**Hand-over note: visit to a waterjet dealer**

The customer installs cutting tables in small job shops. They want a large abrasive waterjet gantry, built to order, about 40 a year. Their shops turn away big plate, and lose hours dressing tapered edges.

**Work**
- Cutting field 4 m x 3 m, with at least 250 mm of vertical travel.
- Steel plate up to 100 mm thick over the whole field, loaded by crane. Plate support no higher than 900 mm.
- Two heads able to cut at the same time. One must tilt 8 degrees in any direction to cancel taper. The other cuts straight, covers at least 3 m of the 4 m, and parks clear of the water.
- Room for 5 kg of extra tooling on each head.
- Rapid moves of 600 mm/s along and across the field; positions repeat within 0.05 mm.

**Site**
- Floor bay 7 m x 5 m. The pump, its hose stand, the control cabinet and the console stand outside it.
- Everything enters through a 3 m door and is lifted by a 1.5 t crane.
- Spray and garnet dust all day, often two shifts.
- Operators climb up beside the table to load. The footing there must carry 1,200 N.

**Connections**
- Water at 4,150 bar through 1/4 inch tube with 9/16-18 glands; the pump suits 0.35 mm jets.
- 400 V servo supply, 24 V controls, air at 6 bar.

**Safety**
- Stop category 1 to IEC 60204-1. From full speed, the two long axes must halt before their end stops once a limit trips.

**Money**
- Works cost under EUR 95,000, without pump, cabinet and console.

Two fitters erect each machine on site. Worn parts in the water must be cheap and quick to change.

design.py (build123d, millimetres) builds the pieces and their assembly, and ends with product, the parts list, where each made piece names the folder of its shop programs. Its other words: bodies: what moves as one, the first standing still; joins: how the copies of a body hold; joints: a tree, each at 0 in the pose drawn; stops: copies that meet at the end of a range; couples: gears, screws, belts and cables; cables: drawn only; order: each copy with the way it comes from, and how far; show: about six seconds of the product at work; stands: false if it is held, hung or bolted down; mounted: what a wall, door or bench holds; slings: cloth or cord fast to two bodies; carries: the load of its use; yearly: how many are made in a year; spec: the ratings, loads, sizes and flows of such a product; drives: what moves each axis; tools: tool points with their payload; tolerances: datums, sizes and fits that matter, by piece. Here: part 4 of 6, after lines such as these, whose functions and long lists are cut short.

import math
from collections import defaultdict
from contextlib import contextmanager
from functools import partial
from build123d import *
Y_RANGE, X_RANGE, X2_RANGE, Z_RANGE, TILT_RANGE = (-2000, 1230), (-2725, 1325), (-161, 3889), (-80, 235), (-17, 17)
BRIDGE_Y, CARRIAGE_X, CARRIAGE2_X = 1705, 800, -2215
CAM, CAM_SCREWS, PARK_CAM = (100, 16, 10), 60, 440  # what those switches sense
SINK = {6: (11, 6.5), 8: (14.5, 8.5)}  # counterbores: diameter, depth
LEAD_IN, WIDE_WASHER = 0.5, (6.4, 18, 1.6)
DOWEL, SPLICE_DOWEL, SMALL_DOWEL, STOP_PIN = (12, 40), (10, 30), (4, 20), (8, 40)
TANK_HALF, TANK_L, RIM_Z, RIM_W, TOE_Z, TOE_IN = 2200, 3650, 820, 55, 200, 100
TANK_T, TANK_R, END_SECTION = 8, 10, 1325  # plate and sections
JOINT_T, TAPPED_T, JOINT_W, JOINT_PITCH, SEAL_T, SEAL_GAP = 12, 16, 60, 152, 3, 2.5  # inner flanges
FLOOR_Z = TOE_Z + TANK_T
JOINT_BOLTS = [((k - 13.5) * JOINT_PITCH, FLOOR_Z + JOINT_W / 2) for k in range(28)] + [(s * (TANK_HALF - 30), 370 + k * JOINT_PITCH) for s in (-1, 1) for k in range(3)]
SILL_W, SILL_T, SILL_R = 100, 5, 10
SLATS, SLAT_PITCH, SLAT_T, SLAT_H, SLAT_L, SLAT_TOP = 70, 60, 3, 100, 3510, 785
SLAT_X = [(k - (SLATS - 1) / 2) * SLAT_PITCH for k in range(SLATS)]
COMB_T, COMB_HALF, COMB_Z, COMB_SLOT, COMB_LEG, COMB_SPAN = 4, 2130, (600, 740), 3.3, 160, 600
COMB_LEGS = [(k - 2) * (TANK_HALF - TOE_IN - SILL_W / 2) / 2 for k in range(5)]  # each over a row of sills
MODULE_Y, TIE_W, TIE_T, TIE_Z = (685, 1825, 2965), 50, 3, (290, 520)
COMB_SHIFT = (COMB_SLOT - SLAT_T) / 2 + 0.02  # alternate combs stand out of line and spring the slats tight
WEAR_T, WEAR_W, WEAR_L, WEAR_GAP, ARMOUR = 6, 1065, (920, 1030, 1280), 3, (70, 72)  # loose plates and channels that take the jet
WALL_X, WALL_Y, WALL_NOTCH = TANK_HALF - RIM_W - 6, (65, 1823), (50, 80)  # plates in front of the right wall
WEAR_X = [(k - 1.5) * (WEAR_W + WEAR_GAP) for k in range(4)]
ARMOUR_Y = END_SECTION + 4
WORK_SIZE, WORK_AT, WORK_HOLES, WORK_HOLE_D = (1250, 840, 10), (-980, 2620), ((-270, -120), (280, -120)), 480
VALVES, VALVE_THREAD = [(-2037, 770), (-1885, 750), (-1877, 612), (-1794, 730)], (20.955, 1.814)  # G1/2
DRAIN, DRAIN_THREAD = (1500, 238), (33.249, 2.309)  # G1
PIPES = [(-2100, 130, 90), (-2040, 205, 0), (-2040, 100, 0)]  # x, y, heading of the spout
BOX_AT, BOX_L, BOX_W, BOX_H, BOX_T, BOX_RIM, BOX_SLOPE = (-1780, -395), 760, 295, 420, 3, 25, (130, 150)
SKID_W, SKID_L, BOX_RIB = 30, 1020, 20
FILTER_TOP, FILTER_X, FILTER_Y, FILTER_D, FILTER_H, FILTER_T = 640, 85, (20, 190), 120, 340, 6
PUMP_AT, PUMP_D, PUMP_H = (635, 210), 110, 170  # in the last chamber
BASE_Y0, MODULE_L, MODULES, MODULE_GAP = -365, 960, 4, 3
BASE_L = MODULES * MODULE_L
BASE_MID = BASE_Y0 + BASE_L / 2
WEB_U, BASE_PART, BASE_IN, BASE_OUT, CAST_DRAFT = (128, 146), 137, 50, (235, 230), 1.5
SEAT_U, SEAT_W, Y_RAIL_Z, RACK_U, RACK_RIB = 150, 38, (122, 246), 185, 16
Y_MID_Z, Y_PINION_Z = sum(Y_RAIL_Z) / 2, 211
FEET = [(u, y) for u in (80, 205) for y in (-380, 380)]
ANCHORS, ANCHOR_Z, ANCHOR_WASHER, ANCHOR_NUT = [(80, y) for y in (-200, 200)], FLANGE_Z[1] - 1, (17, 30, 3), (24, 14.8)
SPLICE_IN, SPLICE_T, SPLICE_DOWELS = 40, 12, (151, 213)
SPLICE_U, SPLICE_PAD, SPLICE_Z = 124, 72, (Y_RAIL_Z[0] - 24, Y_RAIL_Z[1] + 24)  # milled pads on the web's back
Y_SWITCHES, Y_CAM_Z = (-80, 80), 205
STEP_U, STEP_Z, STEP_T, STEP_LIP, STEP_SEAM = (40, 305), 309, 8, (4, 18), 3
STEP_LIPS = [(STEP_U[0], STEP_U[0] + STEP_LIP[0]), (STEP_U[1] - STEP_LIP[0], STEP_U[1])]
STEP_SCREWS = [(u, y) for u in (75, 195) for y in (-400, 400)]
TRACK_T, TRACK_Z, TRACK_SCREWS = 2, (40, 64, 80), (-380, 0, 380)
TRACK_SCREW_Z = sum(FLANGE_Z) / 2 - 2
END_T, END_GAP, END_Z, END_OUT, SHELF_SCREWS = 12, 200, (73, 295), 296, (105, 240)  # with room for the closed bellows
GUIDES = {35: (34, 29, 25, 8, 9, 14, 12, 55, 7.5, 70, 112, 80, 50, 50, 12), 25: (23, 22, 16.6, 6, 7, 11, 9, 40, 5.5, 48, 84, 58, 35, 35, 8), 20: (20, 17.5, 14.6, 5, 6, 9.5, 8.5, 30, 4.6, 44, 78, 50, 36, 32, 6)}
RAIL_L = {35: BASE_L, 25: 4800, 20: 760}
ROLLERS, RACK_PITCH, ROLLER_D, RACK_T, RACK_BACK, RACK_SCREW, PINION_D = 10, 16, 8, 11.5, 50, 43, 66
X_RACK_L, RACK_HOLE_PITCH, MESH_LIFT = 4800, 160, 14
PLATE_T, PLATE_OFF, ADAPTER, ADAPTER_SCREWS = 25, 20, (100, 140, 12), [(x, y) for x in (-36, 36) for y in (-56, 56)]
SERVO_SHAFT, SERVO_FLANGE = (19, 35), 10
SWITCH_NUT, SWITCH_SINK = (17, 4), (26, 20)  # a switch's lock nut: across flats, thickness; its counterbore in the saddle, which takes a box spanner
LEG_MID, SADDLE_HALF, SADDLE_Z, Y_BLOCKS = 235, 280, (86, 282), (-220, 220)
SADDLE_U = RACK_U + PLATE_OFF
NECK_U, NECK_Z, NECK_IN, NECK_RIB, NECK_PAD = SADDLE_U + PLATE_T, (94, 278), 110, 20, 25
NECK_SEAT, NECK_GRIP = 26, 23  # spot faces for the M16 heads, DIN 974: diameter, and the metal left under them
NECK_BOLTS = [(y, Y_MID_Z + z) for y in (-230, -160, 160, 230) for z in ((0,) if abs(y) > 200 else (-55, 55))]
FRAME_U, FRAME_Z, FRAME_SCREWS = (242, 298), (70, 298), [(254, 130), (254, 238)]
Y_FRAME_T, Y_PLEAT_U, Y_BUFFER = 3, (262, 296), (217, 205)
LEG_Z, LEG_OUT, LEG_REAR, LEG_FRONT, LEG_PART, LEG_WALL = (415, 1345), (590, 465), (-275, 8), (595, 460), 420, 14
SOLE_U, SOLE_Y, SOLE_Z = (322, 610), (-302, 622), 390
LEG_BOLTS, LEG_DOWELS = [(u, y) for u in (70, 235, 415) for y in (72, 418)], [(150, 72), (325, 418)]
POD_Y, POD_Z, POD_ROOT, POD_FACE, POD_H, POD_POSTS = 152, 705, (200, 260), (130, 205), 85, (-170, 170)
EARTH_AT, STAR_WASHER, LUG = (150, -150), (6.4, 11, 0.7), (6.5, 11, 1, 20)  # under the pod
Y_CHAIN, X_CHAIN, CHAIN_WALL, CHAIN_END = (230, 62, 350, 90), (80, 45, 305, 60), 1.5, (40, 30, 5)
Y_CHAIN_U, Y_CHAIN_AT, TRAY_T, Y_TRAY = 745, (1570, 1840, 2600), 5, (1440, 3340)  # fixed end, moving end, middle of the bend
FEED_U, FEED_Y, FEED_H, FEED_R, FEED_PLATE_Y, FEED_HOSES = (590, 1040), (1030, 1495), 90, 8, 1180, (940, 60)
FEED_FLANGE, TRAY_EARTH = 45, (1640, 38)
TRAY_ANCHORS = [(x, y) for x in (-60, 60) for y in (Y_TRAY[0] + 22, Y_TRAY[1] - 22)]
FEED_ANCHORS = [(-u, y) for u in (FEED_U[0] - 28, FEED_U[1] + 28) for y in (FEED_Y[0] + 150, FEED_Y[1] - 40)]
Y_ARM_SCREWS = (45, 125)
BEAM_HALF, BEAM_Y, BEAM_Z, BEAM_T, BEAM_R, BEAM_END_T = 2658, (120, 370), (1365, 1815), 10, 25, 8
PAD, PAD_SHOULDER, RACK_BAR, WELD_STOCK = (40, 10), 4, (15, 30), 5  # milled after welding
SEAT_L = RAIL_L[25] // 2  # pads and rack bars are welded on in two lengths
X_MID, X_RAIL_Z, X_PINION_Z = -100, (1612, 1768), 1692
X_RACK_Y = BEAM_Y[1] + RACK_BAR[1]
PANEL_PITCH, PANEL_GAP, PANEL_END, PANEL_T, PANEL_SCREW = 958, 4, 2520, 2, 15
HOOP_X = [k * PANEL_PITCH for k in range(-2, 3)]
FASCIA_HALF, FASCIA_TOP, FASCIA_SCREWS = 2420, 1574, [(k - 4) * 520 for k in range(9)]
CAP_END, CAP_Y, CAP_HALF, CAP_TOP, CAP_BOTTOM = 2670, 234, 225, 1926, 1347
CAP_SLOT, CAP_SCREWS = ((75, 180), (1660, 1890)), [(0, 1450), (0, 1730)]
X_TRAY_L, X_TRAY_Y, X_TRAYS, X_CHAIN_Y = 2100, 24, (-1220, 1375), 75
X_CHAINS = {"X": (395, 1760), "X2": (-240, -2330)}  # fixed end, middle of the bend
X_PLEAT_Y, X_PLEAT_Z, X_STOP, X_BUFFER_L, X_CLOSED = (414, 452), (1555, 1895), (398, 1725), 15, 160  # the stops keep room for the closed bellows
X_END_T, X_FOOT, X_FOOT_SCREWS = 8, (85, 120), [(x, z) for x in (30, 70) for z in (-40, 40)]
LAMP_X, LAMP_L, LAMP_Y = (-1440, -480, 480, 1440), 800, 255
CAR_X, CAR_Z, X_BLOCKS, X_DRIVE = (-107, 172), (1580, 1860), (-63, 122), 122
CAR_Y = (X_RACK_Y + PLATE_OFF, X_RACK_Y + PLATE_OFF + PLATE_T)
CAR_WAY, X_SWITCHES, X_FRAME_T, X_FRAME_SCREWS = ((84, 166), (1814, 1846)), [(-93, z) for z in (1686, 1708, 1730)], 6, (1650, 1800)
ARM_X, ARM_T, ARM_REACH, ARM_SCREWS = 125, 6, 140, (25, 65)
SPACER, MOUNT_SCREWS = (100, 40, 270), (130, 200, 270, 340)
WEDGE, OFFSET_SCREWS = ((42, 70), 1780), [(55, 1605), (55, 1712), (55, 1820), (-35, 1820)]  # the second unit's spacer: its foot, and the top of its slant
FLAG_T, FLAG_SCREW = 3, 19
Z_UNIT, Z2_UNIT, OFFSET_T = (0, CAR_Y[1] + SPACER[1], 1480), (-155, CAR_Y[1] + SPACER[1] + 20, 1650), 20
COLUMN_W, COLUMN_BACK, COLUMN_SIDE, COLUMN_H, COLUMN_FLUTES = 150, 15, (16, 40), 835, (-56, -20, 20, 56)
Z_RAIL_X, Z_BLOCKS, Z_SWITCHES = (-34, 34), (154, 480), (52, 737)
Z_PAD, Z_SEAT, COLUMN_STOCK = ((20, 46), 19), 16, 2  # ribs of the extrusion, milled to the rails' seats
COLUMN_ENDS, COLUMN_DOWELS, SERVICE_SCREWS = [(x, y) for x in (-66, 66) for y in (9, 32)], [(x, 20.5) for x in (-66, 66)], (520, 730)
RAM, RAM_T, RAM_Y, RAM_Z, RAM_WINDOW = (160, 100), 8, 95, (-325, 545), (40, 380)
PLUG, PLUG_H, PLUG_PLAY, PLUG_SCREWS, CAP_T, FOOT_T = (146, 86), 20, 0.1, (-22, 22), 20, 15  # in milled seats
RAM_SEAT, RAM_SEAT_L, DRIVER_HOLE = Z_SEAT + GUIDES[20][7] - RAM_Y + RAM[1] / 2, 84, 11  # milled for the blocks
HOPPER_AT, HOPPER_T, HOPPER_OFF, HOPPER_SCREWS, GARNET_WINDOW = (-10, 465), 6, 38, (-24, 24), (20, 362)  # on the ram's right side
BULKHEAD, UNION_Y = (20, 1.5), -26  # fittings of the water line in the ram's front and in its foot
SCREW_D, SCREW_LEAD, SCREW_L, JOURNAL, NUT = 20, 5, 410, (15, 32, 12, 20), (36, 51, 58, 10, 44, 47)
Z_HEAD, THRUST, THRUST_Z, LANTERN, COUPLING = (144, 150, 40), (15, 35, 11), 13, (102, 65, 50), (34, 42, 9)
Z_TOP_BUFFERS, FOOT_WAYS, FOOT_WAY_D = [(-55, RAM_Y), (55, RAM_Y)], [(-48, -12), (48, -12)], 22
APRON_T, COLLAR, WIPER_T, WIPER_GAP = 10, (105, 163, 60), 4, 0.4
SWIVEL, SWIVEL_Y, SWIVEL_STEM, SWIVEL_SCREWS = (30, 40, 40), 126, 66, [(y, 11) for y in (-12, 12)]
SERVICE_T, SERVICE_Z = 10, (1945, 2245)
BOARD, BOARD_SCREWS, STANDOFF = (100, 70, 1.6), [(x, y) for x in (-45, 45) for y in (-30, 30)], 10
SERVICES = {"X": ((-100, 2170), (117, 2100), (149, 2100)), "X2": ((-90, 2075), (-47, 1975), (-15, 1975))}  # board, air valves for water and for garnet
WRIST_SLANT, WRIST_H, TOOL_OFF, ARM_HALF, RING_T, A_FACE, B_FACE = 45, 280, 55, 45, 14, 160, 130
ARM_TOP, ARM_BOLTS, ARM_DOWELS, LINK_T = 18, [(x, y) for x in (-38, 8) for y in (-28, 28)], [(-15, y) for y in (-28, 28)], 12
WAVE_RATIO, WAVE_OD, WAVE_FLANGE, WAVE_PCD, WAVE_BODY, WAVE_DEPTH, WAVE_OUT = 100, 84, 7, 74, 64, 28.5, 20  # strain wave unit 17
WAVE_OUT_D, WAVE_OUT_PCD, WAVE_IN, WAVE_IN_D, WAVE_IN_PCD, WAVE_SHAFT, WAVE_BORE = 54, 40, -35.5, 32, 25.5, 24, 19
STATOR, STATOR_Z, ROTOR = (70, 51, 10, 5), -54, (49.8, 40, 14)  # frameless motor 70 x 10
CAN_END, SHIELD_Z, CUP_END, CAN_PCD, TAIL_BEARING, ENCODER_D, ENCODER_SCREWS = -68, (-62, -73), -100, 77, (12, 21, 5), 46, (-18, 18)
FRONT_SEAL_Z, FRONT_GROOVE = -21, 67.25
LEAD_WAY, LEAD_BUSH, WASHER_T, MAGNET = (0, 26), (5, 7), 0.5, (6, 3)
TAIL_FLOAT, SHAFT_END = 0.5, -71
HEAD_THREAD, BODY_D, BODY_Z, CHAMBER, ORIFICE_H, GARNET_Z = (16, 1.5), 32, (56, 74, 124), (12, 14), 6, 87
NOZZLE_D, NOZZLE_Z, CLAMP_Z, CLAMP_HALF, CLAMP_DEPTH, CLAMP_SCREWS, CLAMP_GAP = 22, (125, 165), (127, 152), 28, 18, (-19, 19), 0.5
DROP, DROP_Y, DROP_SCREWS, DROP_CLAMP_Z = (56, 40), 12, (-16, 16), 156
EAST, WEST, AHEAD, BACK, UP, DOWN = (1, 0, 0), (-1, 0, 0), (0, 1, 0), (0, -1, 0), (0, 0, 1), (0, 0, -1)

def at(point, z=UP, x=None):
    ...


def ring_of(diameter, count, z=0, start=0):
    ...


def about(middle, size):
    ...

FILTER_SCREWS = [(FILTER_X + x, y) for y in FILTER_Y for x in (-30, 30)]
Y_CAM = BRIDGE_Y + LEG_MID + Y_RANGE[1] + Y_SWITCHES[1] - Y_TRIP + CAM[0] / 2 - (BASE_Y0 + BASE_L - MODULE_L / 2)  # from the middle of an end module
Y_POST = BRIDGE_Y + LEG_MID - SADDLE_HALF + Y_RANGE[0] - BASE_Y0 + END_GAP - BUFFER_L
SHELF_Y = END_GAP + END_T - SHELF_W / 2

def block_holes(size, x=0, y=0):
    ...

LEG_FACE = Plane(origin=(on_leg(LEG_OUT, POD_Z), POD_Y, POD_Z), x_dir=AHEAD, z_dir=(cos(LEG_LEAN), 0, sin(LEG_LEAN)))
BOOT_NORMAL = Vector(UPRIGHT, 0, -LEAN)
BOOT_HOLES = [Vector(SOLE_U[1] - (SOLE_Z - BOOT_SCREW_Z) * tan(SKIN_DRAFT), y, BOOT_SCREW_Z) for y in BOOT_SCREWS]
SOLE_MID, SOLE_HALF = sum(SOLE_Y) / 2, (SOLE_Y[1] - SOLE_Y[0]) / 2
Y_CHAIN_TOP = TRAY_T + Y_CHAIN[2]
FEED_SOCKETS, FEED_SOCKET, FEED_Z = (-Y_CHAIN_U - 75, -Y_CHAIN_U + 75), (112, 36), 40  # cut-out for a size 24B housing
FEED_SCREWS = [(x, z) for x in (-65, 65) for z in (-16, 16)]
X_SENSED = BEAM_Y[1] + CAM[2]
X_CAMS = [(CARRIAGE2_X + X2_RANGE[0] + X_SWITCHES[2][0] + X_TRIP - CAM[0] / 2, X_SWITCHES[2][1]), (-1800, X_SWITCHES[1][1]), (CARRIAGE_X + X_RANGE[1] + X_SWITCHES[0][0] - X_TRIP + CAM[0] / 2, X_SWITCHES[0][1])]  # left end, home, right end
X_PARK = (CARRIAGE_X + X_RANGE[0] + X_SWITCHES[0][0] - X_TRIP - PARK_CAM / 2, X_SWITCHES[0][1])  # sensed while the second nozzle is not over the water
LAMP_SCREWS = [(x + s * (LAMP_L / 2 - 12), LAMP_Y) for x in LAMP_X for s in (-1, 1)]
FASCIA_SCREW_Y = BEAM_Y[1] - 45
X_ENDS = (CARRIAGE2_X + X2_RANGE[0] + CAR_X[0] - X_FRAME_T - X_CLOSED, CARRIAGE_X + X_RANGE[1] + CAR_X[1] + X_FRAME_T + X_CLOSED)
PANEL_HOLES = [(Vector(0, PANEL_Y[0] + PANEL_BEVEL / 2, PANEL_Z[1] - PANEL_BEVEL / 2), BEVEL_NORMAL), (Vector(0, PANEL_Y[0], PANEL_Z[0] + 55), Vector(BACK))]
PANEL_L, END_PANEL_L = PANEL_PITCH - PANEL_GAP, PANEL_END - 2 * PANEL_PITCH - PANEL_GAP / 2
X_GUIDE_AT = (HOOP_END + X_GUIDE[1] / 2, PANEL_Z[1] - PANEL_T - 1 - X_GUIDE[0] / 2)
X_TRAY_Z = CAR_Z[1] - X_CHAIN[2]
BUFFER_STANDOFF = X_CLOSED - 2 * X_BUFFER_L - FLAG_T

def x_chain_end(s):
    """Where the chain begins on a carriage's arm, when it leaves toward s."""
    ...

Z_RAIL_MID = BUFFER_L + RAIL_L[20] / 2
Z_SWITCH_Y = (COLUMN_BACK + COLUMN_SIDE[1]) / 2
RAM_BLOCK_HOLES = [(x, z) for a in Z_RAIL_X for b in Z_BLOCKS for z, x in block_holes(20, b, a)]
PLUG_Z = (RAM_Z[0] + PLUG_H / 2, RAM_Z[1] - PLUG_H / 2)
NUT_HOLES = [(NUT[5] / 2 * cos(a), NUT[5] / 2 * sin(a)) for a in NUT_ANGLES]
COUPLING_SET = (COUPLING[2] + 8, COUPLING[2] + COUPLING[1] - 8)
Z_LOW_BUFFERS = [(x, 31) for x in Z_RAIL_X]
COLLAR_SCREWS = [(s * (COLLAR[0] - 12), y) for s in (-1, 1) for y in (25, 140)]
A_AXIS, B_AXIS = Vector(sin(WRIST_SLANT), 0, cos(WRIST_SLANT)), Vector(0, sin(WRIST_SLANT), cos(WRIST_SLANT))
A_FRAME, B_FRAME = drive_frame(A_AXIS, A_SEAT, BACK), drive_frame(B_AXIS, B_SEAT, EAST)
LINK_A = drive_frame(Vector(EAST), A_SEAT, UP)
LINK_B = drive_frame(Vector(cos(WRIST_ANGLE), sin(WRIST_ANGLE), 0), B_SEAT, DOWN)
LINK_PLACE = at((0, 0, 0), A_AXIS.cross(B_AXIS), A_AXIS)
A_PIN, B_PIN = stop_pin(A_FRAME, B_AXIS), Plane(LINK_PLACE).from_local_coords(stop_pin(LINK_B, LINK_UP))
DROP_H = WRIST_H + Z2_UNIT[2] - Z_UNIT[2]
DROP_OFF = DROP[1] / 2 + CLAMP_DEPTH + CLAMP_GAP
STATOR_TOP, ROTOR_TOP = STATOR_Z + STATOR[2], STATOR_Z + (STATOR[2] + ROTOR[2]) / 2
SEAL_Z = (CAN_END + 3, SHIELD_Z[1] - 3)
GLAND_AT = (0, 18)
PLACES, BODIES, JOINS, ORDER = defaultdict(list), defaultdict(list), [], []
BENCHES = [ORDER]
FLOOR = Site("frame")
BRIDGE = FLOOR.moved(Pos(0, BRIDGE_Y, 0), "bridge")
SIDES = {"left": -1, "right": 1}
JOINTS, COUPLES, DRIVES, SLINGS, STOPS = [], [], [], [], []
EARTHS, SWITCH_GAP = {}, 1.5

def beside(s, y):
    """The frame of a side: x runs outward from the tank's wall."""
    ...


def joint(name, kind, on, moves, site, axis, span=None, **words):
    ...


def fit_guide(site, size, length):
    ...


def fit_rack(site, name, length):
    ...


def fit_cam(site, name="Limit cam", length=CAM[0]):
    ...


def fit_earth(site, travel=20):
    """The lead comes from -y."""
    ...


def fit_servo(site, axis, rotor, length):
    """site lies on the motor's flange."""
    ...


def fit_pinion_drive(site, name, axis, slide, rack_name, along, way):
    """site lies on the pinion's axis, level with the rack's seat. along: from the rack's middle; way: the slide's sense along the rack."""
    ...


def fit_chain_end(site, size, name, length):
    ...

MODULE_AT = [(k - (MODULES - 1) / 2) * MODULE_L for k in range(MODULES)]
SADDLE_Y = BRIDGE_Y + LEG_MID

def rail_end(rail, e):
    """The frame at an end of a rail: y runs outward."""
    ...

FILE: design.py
def fit_floor_rail(side, s):
    rail, leg = FLOOR.moved(beside(s, BASE_MID)), FLOOR.moved(beside(s, SADDLE_Y), "bridge")
    for k, y in enumerate(MODULE_AT):
        module = rail.moved(Pos(0, y, 0))
        module.fit("Floor anchor", UP, 400, *[Pos(u, v, 0) for u, v in ANCHORS])  # set to a template
        with module.aside(f"{side} base {k + 1}", (0, 0, 400)):
            module.fit("Base module")
            module.fit("Levelling screw", DOWN, 40, *[Pos(u, v, 0) for u, v in FEET])
        for piece, z in (("Anchor washer", ANCHOR_Z), ("Anchor nut", ANCHOR_Z + ANCHOR_WASHER[2])):
            module.fit(piece, UP, 30, *[Pos(u, v, z) for u, v in ANCHORS])
            module.further((-100, 0, 0))
    seams = [y + MODULE_L / 2 for y in MODULE_AT[:-1]]
    for y in seams:  # the plates bring the seats into one plane; once the shoulders are level, the dowel holes are reamed through plate and module together
        splice = rail.fit("Splice plate", WEST, 150, Pos(0, y, 0))
        rail.screw(12, 30, WEST, [(SPLICE_U - SPLICE_T, y + e * SPLICE_IN, z) for e in (-1, 1) for z in Y_RAIL_Z])
        rail.further((-100, 0, 0))
        rail.fit("Splice dowel", WEST, 150, *[at((SPLICE_U - SPLICE_T, y + e * SPLICE_IN, z), EAST) for e in (-1, 1) for z in SPLICE_DOWELS], press=splice)
    EARTHS[side] = fit_earth(rail.moved(at((SPLICE_U - SPLICE_T, 0, Y_MID_Z), WEST, BACK)), 150)
    for e in (-1, 1):
        fit_cam(rail.moved(at((WEB_U[1], e * (MODULE_AT[-1] + Y_CAM), Y_CAM_Z), EAST, AHEAD)))
    for z in Y_RAIL_Z:
        fit_guide(rail.moved(at((SEAT_U, 0, z), EAST, AHEAD)), 35, 35)
    rack_name = fit_rack(rail.moved(at((RACK_U, 0, Y_PINION_Z), EAST, AHEAD)), "Y rack", BASE_L)
    rail.fit("Bellows track", EAST, 80, *[Pos(0, y, 0) for y in MODULE_AT])
    rail.screw(6, 12, EAST, [(BASE_OUT[0] + TRACK_T, y + v, TRACK_SCREW_Z) for y in MODULE_AT for v in TRACK_SCREWS], "Button screw")
    leg.fit("Guide block 35", (0, s, 0), 2000, *[at((SEAT_U, y, z), EAST, (0, y, 0)) for y in Y_BLOCKS for z in Y_RAIL_Z])
    saddle = leg.moved(at((SADDLE_U, 0, 0), EAST, AHEAD))
    saddle_name = saddle.fit("Saddle", UP, 100)
    saddle.screw(8, 25, UP, [(x, y, PLATE_T - SINK[8][1]) for a in Y_BLOCKS for z in Y_RAIL_Z for x, y in block_holes(35, a, z)])
    saddle.fit("Proximity switch", UP, 80, *[Pos(y, Y_CAM_Z, WEB_U[1] + CAM[2] + SWITCH_GAP - SADDLE_U) for y in Y_SWITCHES])
    saddle.fit("Switch nut", UP, 30, *[Pos(y, Y_CAM_Z, PLATE_T - SWITCH_SINK[1]) for y in Y_SWITCHES])
    motor = fit_pinion_drive(leg.moved(at((RACK_U, 0, Y_PINION_Z), EAST, AHEAD)), side, "Y", "Y", rack_name, s * (SADDLE_Y - BASE_MID), s)
    casting = BRIDGE.fit(f"{side.title()} leg", (s, 0, 0), 700, Pos(s * TANK_HALF, 0, 0))
    leg.screw(16, 45, EAST, [(NECK_U + NECK_GRIP, y, z) for y, z in NECK_BOLTS])
    for e, end_name in ((-1, "rear"), (1, "front")):
        way, end = (0, s * e, 0), rail_end(rail, s * e)
        frame = leg.fit("Y bellows frame", way, 30, Pos(0, s * e * (SADDLE_HALF + Y_FRAME_T / 2), 0))
        leg.screw(5, 12, way, [(u, s * e * (SADDLE_HALF + Y_FRAME_T), z) for u, z in FRAME_SCREWS])
        with end.aside(f"{side} {end_name} end", (0, 200, 0)):
            bracket = end.fit("End bracket")
            rail.fit("Cap shelf", UP, 20, Pos(sum(SHELF_SCREWS) / 2, s * e * (BASE_L / 2 + SHELF_Y), END_Z[1]), weld=bracket)
            post = rail.moved(at((Y_BUFFER[0], s * e * (BASE_L / 2 + END_GAP), Y_BUFFER[1]), (0, -s * e, 0)))
            post.fit("Buffer post", UP, 20, weld=bracket)
            STOPS.append({"joint": "Y", "at": Y_RANGE[e > 0], "between": saddle_name + post.fit("Y buffer", UP, 20, Pos(0, 0, Y_POST))})
        end.screw(12, 30, WEST, [(SPLICE_U - END_T, -SPLICE_IN, z) for z in Y_RAIL_Z])
        bellows = rail.fit(f"Pleated bellows Y {end_name}", UP, 250, at((sum(Y_PLEAT_U) / 2, s * e * (BASE_L / 2 + END_GAP), Y_MID_Z), (0, -s * e, 0), UP), glue=bracket + frame)  # hook-and-loop tape
        SLINGS.append([bellows[0], "frame", "bridge"])
    return motor, casting

def fit_rail_covers(s):
    rail = FLOOR.moved(beside(s, BASE_MID))
    steps = []
    for y in MODULE_AT:
        with rail.aside(f"tread {len(PLACES['Step cover']) + 1}", (0, 0, 100)):
            steps += rail.fit("Step cover", UP, 0, Pos(0, y, 0))
            rail.fit("Step lip", DOWN, 30, *[Pos(sum(u) / 2, y, STEP_Z - STEP_T) for u in STEP_LIPS], weld=steps[-1:])
    rail.screw(6, 16, UP, [(u, y + v, STEP_Z) for y in MODULE_AT for u, v in STEP_SCREWS], "Button screw")
    for k, y in enumerate(MODULE_AT[:-1]):
        rail.fit("Seam seal", UP, 30, Pos(0, y + MODULE_L / 2, 0), glue=steps[k : k + 2])
    for e in (-1, 1):
        cap = rail.moved(Pos(sum(STEP_U) / 2, e * BASE_L / 2, 0) * Rot(0, 0, 90 - 90 * e))
        cap.fit("Cap deck", UP, 100)
        cap.fit("Rail cap", UP, 300)
        cap.cover_screw(16, UP, [(u - sum(STEP_U) / 2, SHELF_Y, STEP_Z) for u in SHELF_SCREWS])


def fit_leg_covers(s):
    boot = BRIDGE.moved(beside(s, SOLE_MID) * Pos(0, -SOLE_MID, 0))
    boot.fit("Foot cover", EAST, 320, Pos(0, SOLE_MID, 0))
    boot.cover_screw(16, BOOT_NORMAL, BOOT_HOLES)
    pod = BRIDGE.moved(beside(s, POD_Y) * Pos(0, -POD_Y, 0) * LEG_FACE.location)
    if s < 0:
        EARTHS["bridge"] = fit_earth(pod.moved(Pos(-EARTH_AT[0], EARTH_AT[1], 0)))
    pod.fit("Pod standoff", UP, 20, *[Pos(0, y, 0) for y in POD_POSTS])
    pod.fit("Leg pod", UP, 100)
    pod.cover_screw(16, UP, [(0, y, POD_H) for y in POD_POSTS])


# Tank


def fit_sills(site, piece, span, trough_name):
    site.fit("Cross sill", DOWN, 50, *[at((0, y, TOE_Z / 2), EAST, AHEAD) for y in (span[0] + SILL_W / 2, span[1] - SILL_W / 2)], weld=trough_name)
    site.fit(piece, DOWN, 250, *[at((x, sum(span) / 2, TOE_Z / 2), AHEAD, EAST) for x in COMB_LEGS], weld=trough_name)


def fit_tank():
    ends = {"Rear": FLOOR, "Front": FLOOR.moved(Pos(0, TANK_L, 0) * Rot(0, 0, 180))}
    inner = END_SECTION + SEAL_GAP

    def end_section(name):
        site = ends[name]
        with site.aside(f"{name.lower()} tank section", (0, -1400, 0)):
            shell = site.fit("End trough", UP, 0, Pos(0, TANK_T, 0))
            site.fit(f"{name} wall", BACK, 100, weld=shell)
            site.fit("Tapped flange", AHEAD, 30, Pos(0, END_SECTION - TAPPED_T, 0), weld=shell)
            fit_sills(site, "End sill", (TOE_IN, END_SECTION), shell)
            if name == "Rear":
                site.fit("Pipe foot", UP, 100, Pos(0, 0, FLOOR_Z), weld=shell)
                site.fit("Ball valve", BACK, 20, *[at((x, 0, z), BACK, EAST) for x, z in VALVES])
                site.fit("Drain valve", BACK, 20, at((DRAIN[0], 0, DRAIN[1]), BACK, EAST))

    def seal(name, way):
        ends[name].fit("Tank seal", way, 30, Pos(0, END_SECTION + (SEAL_GAP - SEAL_T) / 2, 0))

    end_section("Rear")
    seal("Rear", AHEAD)
    with FLOOR.aside("middle tank section", (0, 2400, 0)):
        shell = FLOOR.fit("Middle trough", UP, 0, Pos(0, inner, 0))
        for site in ends.values():
            site.fit("Plain flange", BACK, 30, Pos(0, inner, 0), weld=shell)
        fit_sills(FLOOR, "Middle sill", (inner, TANK_L - inner), shell)
        EARTHS["tank"] = fit_earth(FLOOR.moved(at((COMB_LEGS[0] - SILL_W / 2, TANK_L / 2, TOE_Z / 2), WEST, BACK)))
    seal("Front", BACK)
    end_section("Front")
    for site in ends.values():
        for s in (-1, 1):
            site.screw(12, 30, AHEAD, [(x, inner + JOINT_T, z) for x, z in JOINT_BOLTS if x * s > 0])
            site.further((-s * 60, 0, 0), (0, 0, RIM_Z))
    for site, floor in zip(ends.values(), ("End trough-1", "End trough-2")):
        site.fit("Joint armour", UP, 700, at((0, ARMOUR_Y, FLOOR_Z + ARMOUR[1]), DOWN, EAST), rests=[floor, "Middle trough-1"])
    clear = ARMOUR_Y - ARMOUR[0] / 2 - WEAR_GAP
    linings = [("Rear wear plate", clear - WEAR_L[1], "End trough-1"), ("Wear plate", (TANK_L - WEAR_L[0]) / 2, "Middle trough-1"), ("Long wear plate", TANK_L - clear, "End trough-2")]
    for k, (y, (piece, start, floor)) in enumerate(zip(MODULE_Y, linings)):
        plates = FLOOR.fit(piece, UP, 100, *[Pos(x, start, FLOOR_Z) for x in WEAR_X], rests=[floor])
        FLOOR.further((0, -60, 0), (0, 0, 600))  # clear of the front rim
        with FLOOR.aside(f"slat module {k + 1}", (0, 0, 700)):
            comb = FLOOR.fit("Comb", UP, 0, Pos(-COMB_SHIFT, y - COMB_SPAN / 2, 0), rests=plates)
            ties = FLOOR.fit("Comb tie", AHEAD, 30, *[at((x, y, z), AHEAD, EAST) for x in COMB_LEGS for z in TIE_Z], weld=comb)
            FLOOR.fit("Comb", AHEAD, 30, Pos(COMB_SHIFT, y + COMB_SPAN / 2, 0), weld=ties, rests=plates)
    for place, floor in ((Pos(WALL_X, 0, 0), "End trough-1"), (Pos(WALL_X, TANK_L, 0) * Rot(0, 0, 180), "End trough-2")):
        FLOOR.fit("Wall plate", UP, 700, place, rests=[floor, "Middle trough-1"])
    slats = FLOOR.fit("Slat", UP, 300, *[Pos(x, TANK_L / 2, SLAT_TOP - SLAT_H / 2) for x in SLAT_X], rests=["Comb-1", f"Comb-{2 * len(MODULE_Y)}"])
    FLOOR.fit("Flushing pipe", UP, 700, *[Location((x, y, FLOOR_Z), heading) for x, y, heading in PIPES], weld=["Pipe foot-1"])
    under = [name for name, x in zip(slats, SLAT_X) if abs(x - WORK_AT[0]) < WORK_SIZE[0] / 2]
    FLOOR.fit("Workpiece", UP, 100, Pos(*WORK_AT, SLAT_TOP), rests=[under[0], under[-1]])


def fit_settling_box():
    box = FLOOR.moved(Pos(*BOX_AT, 0))
    with box.aside("settling box", (0, -400, 0)):
        shell = box.fit("Settling trough")
        box.fit("Settling back", AHEAD, 50, weld=shell)
        box.fit("Settling baffle", EAST, BOX_L, *[at((BOX_L * k / 3, 0, 0), EAST, AHEAD) for k in (1, 2)], weld=shell)
        walls = [box.fit("Settling end", way, 20, at((x, 0, 0), EAST, AHEAD), weld=shell)[0] for x, way in ((-BOX_T, WEST), (BOX_L, EAST))]
        skids = box.fit("Settling skid", DOWN, 20, *[at((SKID_L / 2 - 2 * SKID_W, y, SKID_W / 2), EAST, AHEAD) for y in (SKID_W / 2, BOX_W - SKID_W / 2)], weld=walls)
        box.fit("Settling rib", BACK, 20, *[Pos(BOX_L * k / 3, -BOX_RIB / 2, BOX_H / 2 - BOX_T) for k in (1, 2)], weld=[*shell, skids[0]])
        bracket = box.moved(Pos(BOX_L + BOX_T, 0, 0))
        bracket.fit("Filter bracket", EAST, 20, weld=walls[1:])
        bracket.fit("Water filter", EAST, 200, *[Pos(FILTER_X, y, FILTER_TOP - FILTER_T) for y in FILTER_Y])
        bracket.screw(6, 20, UP, [(x, y, FILTER_TOP) for x, y in FILTER_SCREWS])
    box.fit("Sump pump", UP, BOX_H, Pos(*PUMP_AT, SKID_W + BOX_T), rests=shell)


# Bridge


def fit_beam():
    """The weldment is stress-relieved; then pads, rack bar and shoes are milled and drilled in one clamping."""
    shoe_z, hoops = (LEG_Z[1] + BEAM_Z[0]) / 2, []
    with BRIDGE.aside("beam weldment", (0, 0, 300)):
        beam = BRIDGE.fit("Beam")
        shoes = BRIDGE.fit("Beam shoe", DOWN, 30, *[Pos(s * TANK_HALF, 0, shoe_z) * Rot(0, 90 - 90 * s, 0) for s in (-1, 1)], weld=beam)
        for s, shoe in zip((-1, 1), shoes):
            BRIDGE.fit("Beam end", (s, 0, 0), 30, Pos(s * (BEAM_HALF + BEAM_END_T / 2), 0, 0), weld=beam)
            hoops += BRIDGE.fit("End hoop", UP, 30, Pos(s * (PANEL_END - PANEL_SCREW), 0, 0), weld=[shoe])
        for x in about(X_MID, SEAT_L):
            BRIDGE.fit("Rail pad", AHEAD, 30, *[at((x, BEAM_Y[1], z), AHEAD, WEST) for z in X_RAIL_Z], weld=beam)
            BRIDGE.fit("Rack bar", AHEAD, 50, at((x, BEAM_Y[1], X_PINION_Z - RACK_SCREW), AHEAD, WEST), weld=beam)
        BRIDGE.fit("X chain tray", BACK, 30, *[Pos(x, 0, 0) for x in X_TRAYS], weld=beam)
        hoops += BRIDGE.fit("Panel hoop", BACK, 450, *[Pos(x, 0, 0) for x in HOOP_X], weld=beam)
        BRIDGE.fit("Bellows guide", AHEAD, 30, Pos(0, *X_GUIDE_AT), weld=hoops)
    BRIDGE.fit("Dowel", UP, 45, *[Pos(-TANK_HALF - u, y, BEAM_Z[0] - DOWEL[1]) for u, y in LEG_DOWELS], press=shoes[:1])
    BRIDGE.screw(16, 45, UP, [(s * (TANK_HALF + u), y, BEAM_Z[0]) for s in (-1, 1) for u, y in LEG_BOLTS])  # the right leg finds its place in the play of its holes
    for z in X_RAIL_Z:
        fit_guide(BRIDGE.moved(at((X_MID, BEAM_Y[1] + PAD[1], z), AHEAD, WEST)), 25, 20)
    for x, z in X_CAMS:
        fit_cam(BRIDGE.moved(at((x, BEAM_Y[1], z), AHEAD, WEST)))
    fit_cam(BRIDGE.moved(at((X_PARK[0], BEAM_Y[1], X_PARK[1]), AHEAD, WEST)), "Parking cam", PARK_CAM)
    BRIDGE.fit("LED lamp", DOWN, 30, *[Pos(x, LAMP_Y, BEAM_Z[0]) for x in LAMP_X])
    BRIDGE.screw(5, 12, DOWN, [(x, y, BEAM_Z[0] - 3) for x, y in LAMP_SCREWS])
    return fit_rack(BRIDGE.moved(at((X_MID, X_RACK_Y, X_PINION_Z), AHEAD, WEST)), "X rack", X_RACK_L)


def fit_carriage(car, axis, x, rack_name, leaves):
    """leaves: the way, along x, that its chain leaves it."""
    slide = car.moved(at((0, CAR_Y[0], 0), AHEAD, WEST))
    car.fit("Guide block 25", WEST, 600 + RAIL_L[25] / 2 + x, *[at((a, BEAM_Y[1] + PAD[1], z), AHEAD, (a, 0, 0)) for a in X_BLOCKS for z in X_RAIL_Z])
    with slide.aside(f"{axis} plate", (0, 0, 100)):  # its switches are set to a depth gauge and locked on the bench
        slide.fit("Carriage plate")
        slide.fit("Proximity switch", UP, 80, *[Pos(-a, z, X_SENSED + SWITCH_GAP - CAR_Y[0]) for a, z in X_SWITCHES])
        slide.fit("Switch nut", DOWN, 45, *[at((-a, z, 0), DOWN, EAST) for a, z in X_SWITCHES])
    slide.screw(6, 25, UP, [(a, b, PLATE_T - SINK[6][1]) for c in X_BLOCKS for z in X_RAIL_Z for a, b in block_holes(25, -c, z)])
    motor = fit_pinion_drive(car.moved(at((X_DRIVE, X_RACK_Y, X_PINION_Z), AHEAD, WEST)), axis, "X", axis, rack_name, X_MID - x - X_DRIVE, -1)
    car.fit("X chain arm", AHEAD, 500, Pos(0, 0, CAR_Z[1]))
    car.screw(6, 20, UP, [(a, sum(CAR_Y) / 2, CAR_Z[1] + ARM_T) for a in ARM_SCREWS])
    frames, buffers = [], []
    for s, edge in zip((-1, 1), CAR_X):
        end = car.moved(Pos(edge + s * X_FRAME_T / 2, 0, X_STOP[1]) * Rot(0, 90 - 90 * s, 0) * Pos(0, 0, -X_STOP[1]))
        frames += end.fit("X bellows frame", EAST, 30)
        end.screw(5, 16, EAST, [(X_FRAME_T / 2, sum(CAR_Y) / 2, z) for z in X_FRAME_SCREWS], "Countersunk screw")
        face = end.moved(at((X_FRAME_T / 2, *X_STOP), EAST))
        if s > 0 > leaves:
            end.fit("Limit flag", EAST, 15, Pos(X_FRAME_T / 2, 0, 0))
            end.screw(5, 10, EAST, [(X_FRAME_T / 2 + FLAG_T, X_STOP[0], X_STOP[1] - FLAG_SCREW)])
            face.fit("Buffer standoff", UP, 15, Pos(0, 0, FLAG_T))
            face = face.moved(Pos(0, 0, FLAG_T + BUFFER_STANDOFF))
        buffers += face.fit("X buffer", UP, 15)
    turn = Rot(0, 0, 90 - 90 * leaves)
    moving = fit_chain_end(car.moved(Pos(x_chain_end(leaves), X_CHAIN_Y, CAR_Z[1]) * turn * Rot(180, 0, 0)), X_CHAIN, "X", 10)
    fixed = fit_chain_end(BRIDGE.moved(Pos(X_CHAINS[axis][0], X_CHAIN_Y, X_TRAY_Z) * turn), X_CHAIN, "X", 10)
    fit_chain(BRIDGE.moved(Pos(X_CHAINS[axis][1], X_CHAIN_Y, CAR_Z[1] - X_CHAIN[2] / 2) * turn), axis, fixed + moving, car.body)
    car.fit("Z spacer" if leaves > 0 else "Wedge spacer", AHEAD, 50, Pos(0, CAR_Y[1], 0))
    return motor, frames, buffers


def fit_chain(site, axis, ends, body):
    SLINGS.append([*site.fit(f"Energy chain {axis}", EAST, BEAM_HALF, snap=ends), site.body, body])


def chain_runs(axis, x, leaves):
    fixed, bend = X_CHAINS[axis]
    return abs(bend - fixed), abs(bend - x - x_chain_end(leaves))


def fit_column(column, axis):
    """Its dowels are pressed in on the bench."""
    with column.aside(f"{axis} column", (0, 60, 0)):
        profile = column.fit("Z column")
        column.fit("Small dowel", UP, 15, *[Pos(x, y, COLUMN_H - SMALL_DOWEL[1] / 2) for x, y in COLUMN_DOWELS], press=profile)


def fit_z_unit(column, axis, apron_name):
    """column lies at the foot of the column's back, which is already on its carriage."""
    ram = column.moved(Pos(0, RAM_Y, 0), f"{axis} ram")
    head = column.moved(Pos(0, RAM_Y, COLUMN_H))
    spindle = head.moved(body=f"{axis} screw")
    for x in Z_RAIL_X:
        fit_guide(column.moved(at((x, Z_SEAT, Z_RAIL_MID), AHEAD, UP)), 20, 20)
    column.fit("Proximity switch", WEST, 80, *[at((Z_RAIL_X[0] - GUIDES[20][9] / 2 - SWITCH_GAP, Z_SWITCH_Y, z), WEST) for z in Z_SWITCHES])
    column.fit("Switch nut", WEST, 55, *[at((-COLUMN_W / 2, Z_SWITCH_Y, z), WEST, UP) for z in Z_SWITCHES])
    with column.aside(f"{axis} apron", (0, 0, -60)):
        column.fit(apron_name)
        low = column.fit("Small buffer", UP, 15, *[Pos(x, y, 0) for x, y in Z_LOW_BUFFERS])
    column.screw(6, 25, DOWN, [(x, y, -APRON_T) for x, y in COLUMN_ENDS])
    blocks = column.moved(body=ram.body).fit("Guide block 20", UP, COLUMN_H, *[at((x, Z_SEAT, z), AHEAD, UP) for z in Z_BLOCKS for x in Z_RAIL_X])
    tube = ram.fit("Ram", AHEAD, RAM_SEAT + 0.2)
    ram.further((0, 0, COLUMN_H - RAM_Z[0]))
    ram.fit("Hose grommet", AHEAD, 15, *[at((x, RAM[1] / 2, RAM_WINDOW[1]), AHEAD) for x, _ in FOOT_WAYS], snap=tube)
    ram.fit("Garnet grommet", EAST, 15, at((RAM[0] / 2, HOPPER_AT[0], GARNET_WINDOW[1]), EAST), snap=tube)
    ram.screw(5, 12, AHEAD, [(x, RAM_T - RAM[1] / 2, z) for x, z in RAM_BLOCK_HOLES])
    ram.fit("Blanking grommet", AHEAD, 15, *[at((x, RAM[1] / 2, z), AHEAD) for x, z in RAM_BLOCK_HOLES], snap=tube)
    elbow = ram.moved(at((0, RAM[1] / 2 - RAM_T, RAM_WINDOW[1]), AHEAD, WEST))
    elbow.fit("Bulkhead elbow", DOWN, 38)
    ram.further((0, 0, 250))
    elbow.fit("Bulkhead nut", UP, 30, Pos(0, 0, RAM_T))
    cap = ram.fit("Ram cap", UP, 40, Pos(0, 0, RAM_Z[1]))
    flange = ram.moved(Pos(0, 0, RAM_Z[1] + CAP_T))
    ball_screw = ram.unit([(spindle.moved(Pos(0, 0, THRUST_Z)), "Ball screw"), (flange, "Ball nut")], UP, SCREW_L)
    flange.screw(6, 20, UP, [(x, y, NUT[3]) for x, y in NUT_HOLES])
    with column.aside(f"{axis} head", (0, 0, 100)):
        column.fit("Z head", UP, 0, Pos(0, 0, COLUMN_H))
        top = column.fit("Small buffer", DOWN, 15, *[at((x, y, COLUMN_H), DOWN) for x, y in Z_TOP_BUFFERS])
    column.screw(6, 55, UP, [(x, y, COLUMN_H + Z_HEAD[2]) for x, y in COLUMN_ENDS])
    swivel = column.moved(Pos(Z_HEAD[0] / 2, SWIVEL_Y, COLUMN_H + Z_HEAD[2] / 2))
    swivel.fit("Water swivel", EAST, 60)
    swivel.screw(6, 40, EAST, [(SWIVEL[0], y, z) for y, z in SWIVEL_SCREWS])
    for k in range(2):
        seat_at = Pos(0, 0, THRUST_Z + k * THRUST[2])
        head.unit([(head.moved(seat_at), "Thrust bearing outer ring"), (spindle.moved(seat_at), "Thrust bearing inner ring")], UP, 60)
    spindle.fit("Lock nut", UP, 40, Pos(0, 0, THRUST_Z + 2 * THRUST[2]))
    head.fit("Bearing shim", UP, 60, Pos(0, 0, THRUST_Z + 2 * THRUST[2]))
    head.fit("Motor lantern", UP, 70, Pos(0, 0, Z_HEAD[2]))
    spindle.fit("Coupling", UP, 70, Pos(0, 0, Z_HEAD[2] + COUPLING[2]))
    motor = fit_servo(head.moved(Pos(0, 0, Z_HEAD[2] + LANTERN[1]) * Rot(0, 0, -90)), "Z", spindle.body, 90)
    for z, d in zip(COUPLING_SET, (JOURNAL[2], SERVO_SHAFT[0])):
        spindle.screw(6, 8, AHEAD, [(0, d / 2 + 8, Z_HEAD[2] + z)], "Set screw")
    joint(axis, "slide", column.body, ram.body, ram, UP, Z_RANGE)
    joint(spindle.body, "hinge", column.body, spindle.body, head, UP)
    COUPLES.append({"follows": spindle.body, "drive": axis, "ratio": -360 / SCREW_LEAD, "between": ball_screw, "unit": True})
    STOPS.extend([{"joint": axis, "at": Z_RANGE[0], "between": [blocks[0], low[0]]}, {"joint": axis, "at": Z_RANGE[1], "between": [cap[0], top[0]]}])
    DRIVES.append({"joint": axis, "by": motor, "rated": 2700, "peak": 3500, "speed": 160, "brake": True})
    column.fit("Collar standoff", DOWN, 15, *[at((x, y, -APRON_T), DOWN) for x, y in COLLAR_SCREWS])
    column.fit("Ram collar", AHEAD, 200, Pos(0, 0, -APRON_T))
    column.fit("Ram wiper", DOWN, 300, Pos(0, 0, -APRON_T - COLLAR[2] - WIPER_T))
    column.screw(5, 12, DOWN, [(x, y, -APRON_T - COLLAR[2] - WIPER_T) for x, y in COLLAR_SCREWS])
    return ram


def fit_ram_foot(ram):
    """On the bench; the straight water tube that goes up the ram is made up to its union there."""
    foot = ram.fit("Ram foot", UP, 0, Pos(0, 0, RAM_Z[0]))
    ram.fit("Foot bush", DOWN, 20, *[at((x, y, RAM_Z[0] - FOOT_T), DOWN) for x, y in FOOT_WAYS], press=foot)
    ram.fit("Bulkhead union", UP, 70, at((0, UNION_Y, RAM_Z[0] + PLUG_H - LEAD_IN), DOWN, EAST))
    ram.fit("Bulkhead nut", DOWN, 30, at((0, UNION_Y, RAM_Z[0] - FOOT_T), DOWN, EAST))


def close_ram(ram):
    for s in (-1, 1):
        ram.screw(6, 16, (s, 0, 0), [(s * RAM[0] / 2, y, z) for y in PLUG_SCREWS for z in PLUG_Z], "Button screw")
    hopper = ram.moved(Pos(RAM[0] / 2, *HOPPER_AT) * Rot(0, 0, -90))  # rides on the ram, so that its hose falls all the way
    hopper.fit("Garnet hopper", AHEAD, 100)
    hopper.screw(6, 16, AHEAD, [(x, HOPPER_T, 0) for x in HOPPER_SCREWS])


def fit_services(car, axis, back, front):
    """The board stands behind the plate, the two air valves in front of it."""
    board_at, *valves = SERVICES[axis]
    board = car.moved(at((board_at[0], back, board_at[1]), BACK, EAST))
    board.fit("Board standoff", UP, 12, *[Pos(x, y, 0) for x, y in BOARD_SCREWS])
    board.fit("IO board", UP, 30, Pos(0, 0, STANDOFF))
    board.screw(3, 6, UP, [(x, y, STANDOFF + BOARD[2]) for x, y in BOARD_SCREWS])
    car.fit("Air valve", AHEAD, 50, *[Pos(x, front, z) for x, z in valves])
    car.screw(4, 30, AHEAD, [(x, front + 20, z + b) for x, z in valves for b in (-15, 15)])


# Wrist and heads


def fit_wrist_drive(case, output, axis, ring, pin, stopped):
    """case and output lie on the ring's face, on the two links."""
    rotor = case.moved(body=f"{axis} rotor")
    x, y, _ = pin
    stop = case.fit("Stop pin", UP, 30, Pos(x, y, -RING_T), press=ring)
    STOPS.extend({"joint": axis, "at": end, "between": [*stop, stopped]} for end in TILT_RANGE)
    _, disc, generator = case.unit([(case, "Wave reducer"), (output, "Wave reducer output"), (rotor, "Wave generator")], UP, 45)
    with case.aside(f"{axis} motor housing", (0, 0, -40)):
        can = case.fit("Wrist housing")
        stator = case.fit("Wrist stator", DOWN, 35, glue=can)
        case.fit("Front O-ring", UP, 12, Pos(0, 0, FRONT_SEAL_Z))
    case.screw(3, 30, UP, ring_of(WAVE_PCD, 12, WAVE_FLANGE))
    with case.aside(f"{axis} rotor shaft", (0, 0, -50)):
        shaft = rotor.fit("Rotor shaft")
        magnets = rotor.fit("Wrist rotor", DOWN, 35, glue=shaft)
        rotor.fit("Encoder magnet", DOWN, 6, Pos(0, 0, SHAFT_END), glue=shaft)
    rotor.screw(3, 25, DOWN, ring_of(WAVE_IN_PCD, 6, ROTOR_TOP - ROTOR[2]))
    ball_seat = Pos(0, 0, SHIELD_Z[0] - TAIL_BEARING[2])
    with case.aside(f"{axis} bearing shield", (0, 0, -25)):
        shield = case.fit("Bearing shield")
        rings = case.unit([(case.moved(ball_seat), "Tail bearing outer ring"), (rotor.moved(ball_seat), "Tail bearing inner ring")], UP, 10)
        JOINS.append([rings[0], shield[0], "press"])
        case.fit("Lead bush", UP, 15, Pos(*LEAD_WAY, 0), glue=shield)
        for z, way in zip(SEAL_Z, (UP, DOWN)):
            case.fit("O-ring", way, 8, Pos(0, 0, z))
        board = case.moved(Pos(0, 0, SHIELD_Z[1]) * Rot(180, 0, 0))
        board.fit("Nylon washer", UP, 10, *[Pos(x, 0, 0) for x in ENCODER_SCREWS])
        board.fit("Encoder board", UP, 15, Pos(0, 0, WASHER_T))
        board.screw(3, 10, UP, [(x, 0, WASHER_T + BOARD[2]) for x in ENCODER_SCREWS])
    case.fit("Encoder cap", DOWN, 30)
    case.screw(3, 40, DOWN, ring_of(CAN_PCD, 4, CUP_END, 45))
    case.fit("Cable gland", DOWN, 12, at((*GLAND_AT, CUP_END), DOWN))
    joint(axis, "hinge", case.body, output.body, case, DOWN, TILT_RANGE)
    joint(rotor.body, "hinge", case.body, rotor.body, case, DOWN)
    COUPLES.append({"follows": rotor.body, "drive": axis, "ratio": -WAVE_RATIO, "between": [generator, disc], "unit": True})
    DRIVES.append({"joint": axis, "by": stator + magnets, "rated": 24, "peak": 54, "speed": 120})


def fit_cutting_head(head):
    """head lies at the tool point."""
    with head.aside(f"cutting head {len(PLACES['Head body']) + 1}", (0, -60, 0)):
        head.fit("Head body")
        head.fit("Mixing chamber", UP, 50)
        head.fit("Garnet inlet", WEST, 15, at((-CHAMBER[0] / 2, 0, GARNET_Z), WEST))
        head.fit("Orifice", UP, 40)
        tube = head.fit("Nozzle tube", UP, 30)
        head.fit("Cutting valve", UP, 20)
        head.fit("Mixing tube", DOWN, 30)
        nut = head.fit("Nozzle nut", DOWN, 75)
        head.fit("Spray guard", DOWN, 70, press=nut)
    head.fit("Clamp cap", BACK, 30, clamp=tube)
    head.screw(6, 30, BACK, [(x, -CLAMP_GAP - CLAMP_DEPTH, sum(CLAMP_Z) / 2) for x in CLAMP_SCREWS])


def fit_wrist(ram):
    tool = ram.moved(Pos(0, TOOL_OFF, RAM_Z[0] - FOOT_T - WRIST_H))
    link, head = tool.moved(LINK_PLACE, "wrist link"), tool.moved(body="head")
    with ram.aside("ram foot", (0, 0, -60)):
        fit_ram_foot(ram)
    close_ram(ram)
    with tool.aside("wrist", (0, 0, -30)):
        arm = tool.fit("Wrist arm")
        tool.fit("Small dowel", UP, 15, *[Pos(x, y, WRIST_H - SMALL_DOWEL[1] / 2) for x, y in ARM_DOWELS], press=arm)
        fit_wrist_drive(tool.moved(A_FRAME), link.moved(LINK_A), "A", arm, Plane(A_FRAME).to_local_coords(A_PIN), "Wrist link-1")
    tool.screw(8, 30, DOWN, [(x, y, WRIST_H - ARM_TOP) for x, y in ARM_BOLTS])
    with link.moved(LINK_A).aside("wrist link", (0, 0, 10)):
        fit_wrist_drive(link.moved(LINK_B), head.moved(B_FRAME), "B", link.fit("Wrist link"), Plane(LINK_PLACE * LINK_B).to_local_coords(B_PIN), "Head clamp-1")
    link.moved(LINK_A).screw(3, 16, UP, ring_of(WAVE_OUT_PCD, 12, WAVE_OUT + LINK_T))
    head.fit("Head clamp", -B_AXIS, 10)
    head.moved(B_FRAME).screw(3, 16, UP, ring_of(WAVE_OUT_PCD, 12, WAVE_OUT + LINK_T))
    fit_cutting_head(head)
    return tool


def fit_straight_head(ram):
    arm = ram.moved(Pos(0, DROP_Y, RAM_Z[0] - FOOT_T - DROP_H))
    with ram.aside("drop arm", (0, 0, -60)):
        fit_ram_foot(ram)
        arm.fit("Drop arm", DOWN, 20)
        ram.screw(8, 50, UP, [(x, DROP_Y, RAM_Z[0] + PLUG_H - LEAD_IN) for x in DROP_SCREWS])
    close_ram(ram)
    tool = arm.moved(Pos(0, DROP_OFF, 0) * Rot(0, 0, 180))
    tool.fit("Clamp base", BACK, 30)
    arm.screw(6, 55, BACK, [(x, -DROP[1] / 2, DROP_CLAMP_Z) for x in CLAMP_SCREWS])
    fit_cutting_head(tool)
    return tool


# The machine, in the order of its erection

Y_MOTORS = [fit_floor_rail(side, s)[0] for side, s in SIDES.items()]
for s in SIDES.values():
    fit_rail_covers(s)
    fit_leg_covers(s)
fit_tank()
fit_settling_box()
X_RACK = fit_beam()

CARRIAGE, CARRIAGE2 = BRIDGE.moved(Pos(CARRIAGE_X, 0, 0), "carriage"), BRIDGE.moved(Pos(CARRIAGE2_X, 0, 0), "second carriage")
X_MOTOR, X_FRAMES, X_BUFFERS = fit_carriage(CARRIAGE, "X", CARRIAGE_X, X_RACK, 1)
X2_MOTOR, X2_FRAMES, X2_BUFFERS = fit_carriage(CARRIAGE2, "X2", CARRIAGE2_X, X_RACK, -1)
X_PLATES, X_POSTS = [], []
for s, x in zip((-1, 1), X_ENDS):
    site = BRIDGE.moved(Pos(x, 0, X_STOP[1]) * Rot(0, 90 - 90 * s, 0))
    with site.aside(f"X end {len(X_PLATES) + 1}", (0, 100, 0)):
        X_PLATES += site.fit("X end bracket")
        X_POSTS += site.fit("Stop post", WEST, 20, at((0, X_STOP[0], 0), WEST), weld=X_PLATES[-1:])
    site.screw(8, 20, AHEAD, [(-a, BEAM_Y[1] + X_END_T, z) for a, z in X_FOOT_SCREWS])

X_EDGES = [X_ENDS[0], *[x + edge + s * X_FRAME_T for x in (CARRIAGE2_X, CARRIAGE_X) for s, edge in zip((-1, 1), CAR_X)], X_ENDS[1]]
X_BELLOWS = dict(zip(("left", "middle", "right"), zip(X_EDGES[::2], X_EDGES[1::2])))
X_HOLDERS, X_RIDERS = [X_PLATES[0], *X2_FRAMES, *X_FRAMES, X_PLATES[1]], ["bridge", *[CARRIAGE2.body] * 2, *[CARRIAGE.body] * 2, "bridge"]
for k, (name, (start, _)) in enumerate(X_BELLOWS.items()):
    site = BRIDGE.moved(at((start, sum(X_PLEAT_Y) / 2, X_STOP[1]), EAST, UP))
    SLINGS.append([*site.fit(f"Pleated bellows X {name}", BACK, 60, glue=X_HOLDERS[2 * k : 2 * k + 2]), *X_RIDERS[2 * k : 2 * k + 2]])  # hook-and-loop tape
with BRIDGE.aside("fascia", (0, 0, -25), (0, 200, 0)):
    FASCIA = BRIDGE.fit("Fascia")
    BRIDGE.fit("Bellows ledge", BACK, 50, weld=FASCIA)
BRIDGE.screw(6, 12, DOWN, [(x, FASCIA_SCREW_Y, BEAM_Z[0] - PANEL_T) for x in FASCIA_SCREWS], "Button screw")

COLUMN, COLUMN2 = CARRIAGE.moved(Pos(*Z_UNIT)), CARRIAGE2.moved(Pos(*Z2_UNIT))
fit_column(COLUMN, "Z")
COLUMN.screw(8, 70, AHEAD, [(0, COLUMN_BACK, z) for z in MOUNT_SCREWS])
CARRIAGE.fit("Service plate", BACK, 100, Pos(0, Z_UNIT[1] - SERVICE_T, 0))
COLUMN.screw(6, 20, BACK, [(0, -SERVICE_T, z) for z in SERVICE_SCREWS])
fit_services(CARRIAGE, "X", Z_UNIT[1] - SERVICE_T, Z_UNIT[1])
RAM_1 = fit_z_unit(COLUMN, "Z", "Hood apron")
TOOL = fit_wrist(RAM_1)

CARRIAGE2.fit("Offset plate", AHEAD, 60, Pos(0, Z_UNIT[1], 0))
CARRIAGE2.screw(8, 80, AHEAD, [(x, Z2_UNIT[1], z) for x, z in OFFSET_SCREWS])
fit_column(COLUMN2, "Z2")
COLUMN2.screw(8, 30, AHEAD, [(0, COLUMN_BACK, z) for z in MOUNT_SCREWS])
fit_services(CARRIAGE2, "X2", Z_UNIT[1], Z2_UNIT[1])
RAM_2 = fit_z_unit(COLUMN2, "Z2", "Plain apron")
TOOL2 = fit_straight_head(RAM_2)

LEFT = FLOOR.moved(Pos(-TANK_HALF, 0, 0))
Y_TRAY_SITE = LEFT.moved(Pos(-Y_CHAIN_U, 0, 0))
with LEFT.aside("chain tray", (-300, 0, 0)):
    Y_TRAY_SITE.fit("Y chain tray")
    EARTHS["tray"] = fit_earth(Y_TRAY_SITE.moved(at((Y_CHAIN[0] / 2 + 10, *TRAY_EARTH), EAST, DOWN)))
Y_TRAY_SITE.fit("Tray anchor", UP, 30, *[Pos(x, y, 0) for x, y in TRAY_ANCHORS])
with LEFT.aside("feed box", (0, -500, 0)):
    cover = LEFT.fit("Feed cover")
    bulkhead = LEFT.moved(Pos(0, FEED_PLATE_Y, 0))
    bulkhead.fit("Feed plate", DOWN, FEED_H, weld=cover)
    bulkhead.fit("Feed connector", BACK, 300, *[at((x, 0, FEED_Z), BACK, EAST) for x in FEED_SOCKETS])
    bulkhead.screw(4, 10, BACK, [(x + a, -5, FEED_Z + b) for x in FEED_SOCKETS for a, b in FEED_SCREWS])
    bulkhead.fit("Feed grommet", BACK, 300, at((-FEED_HOSES[0], 0, FEED_Z), BACK), snap=["Feed plate-1"])
LEFT.fit("Tray anchor", UP, 30, *[Pos(x, y, 0) for x, y in FEED_ANCHORS])
Y_FIXED = fit_chain_end(LEFT.moved(Pos(-Y_CHAIN_U, Y_CHAIN_AT[0], TRAY_T) * Rot(0, 0, 90)), Y_CHAIN, "Y", 10)
LEFT_LEG = BRIDGE.moved(Pos(-TANK_HALF, 0, 0))
with LEFT.aside("Y chain arm", (-300, 0, 0)):
    LEFT_LEG.fit("Y chain arm")
    Y_MOVING = fit_chain_end(LEFT.moved(Pos(-Y_CHAIN_U, Y_CHAIN_AT[1], Y_CHAIN_TOP) * Rot(0, 0, 90) * Rot(180, 0, 0), "bridge"), Y_CHAIN, "Y", 10)
LEFT_LEG.screw(8, 20, WEST, [(-SOLE_U[1] - ARM_T, y, (SOLE_Z + LEG_Z[0]) / 2) for y in Y_ARM_SCREWS])
fit_chain(LEFT.moved(Pos(-Y_CHAIN_U, Y_CHAIN_AT[2], TRAY_T + Y_CHAIN[2] / 2) * Rot(0, 0, 90)), "Y", Y_FIXED + Y_MOVING, "bridge")

for piece, length, middles in (("Rear panel", PANEL_L, [x + PANEL_PITCH / 2 for x in HOOP_X[:-1]]), ("End panel", END_PANEL_L, [s * (PANEL_END - END_PANEL_L / 2) for s in (-1, 1)])):
    BENCHES[-1].append({"put": BRIDGE.copies(piece, [Pos(x, 0, 0) for x in middles]), "path": [[0, 0, 50], [0, -500, 0]]})
    for point, normal in PANEL_HOLES:
        BRIDGE.screw(5, 10, normal, [point + Vector(x + s * (length / 2 - PANEL_SCREW), 0, 0) for x in middles for s in (-1, 1)], "Button screw")
for s in SIDES.values():
    cap = BRIDGE.moved(Pos(s * CAP_END, CAP_Y, 0) * Rot(0, 0, 90 - 90 * s))
    cap.fit("Shoulder cap", EAST, 420)
    cap.cover_screw(12, EAST, [(0, y, z) for y, z in CAP_SCREWS])

CARRIAGE.fit("Z back cover", UP, 1200)
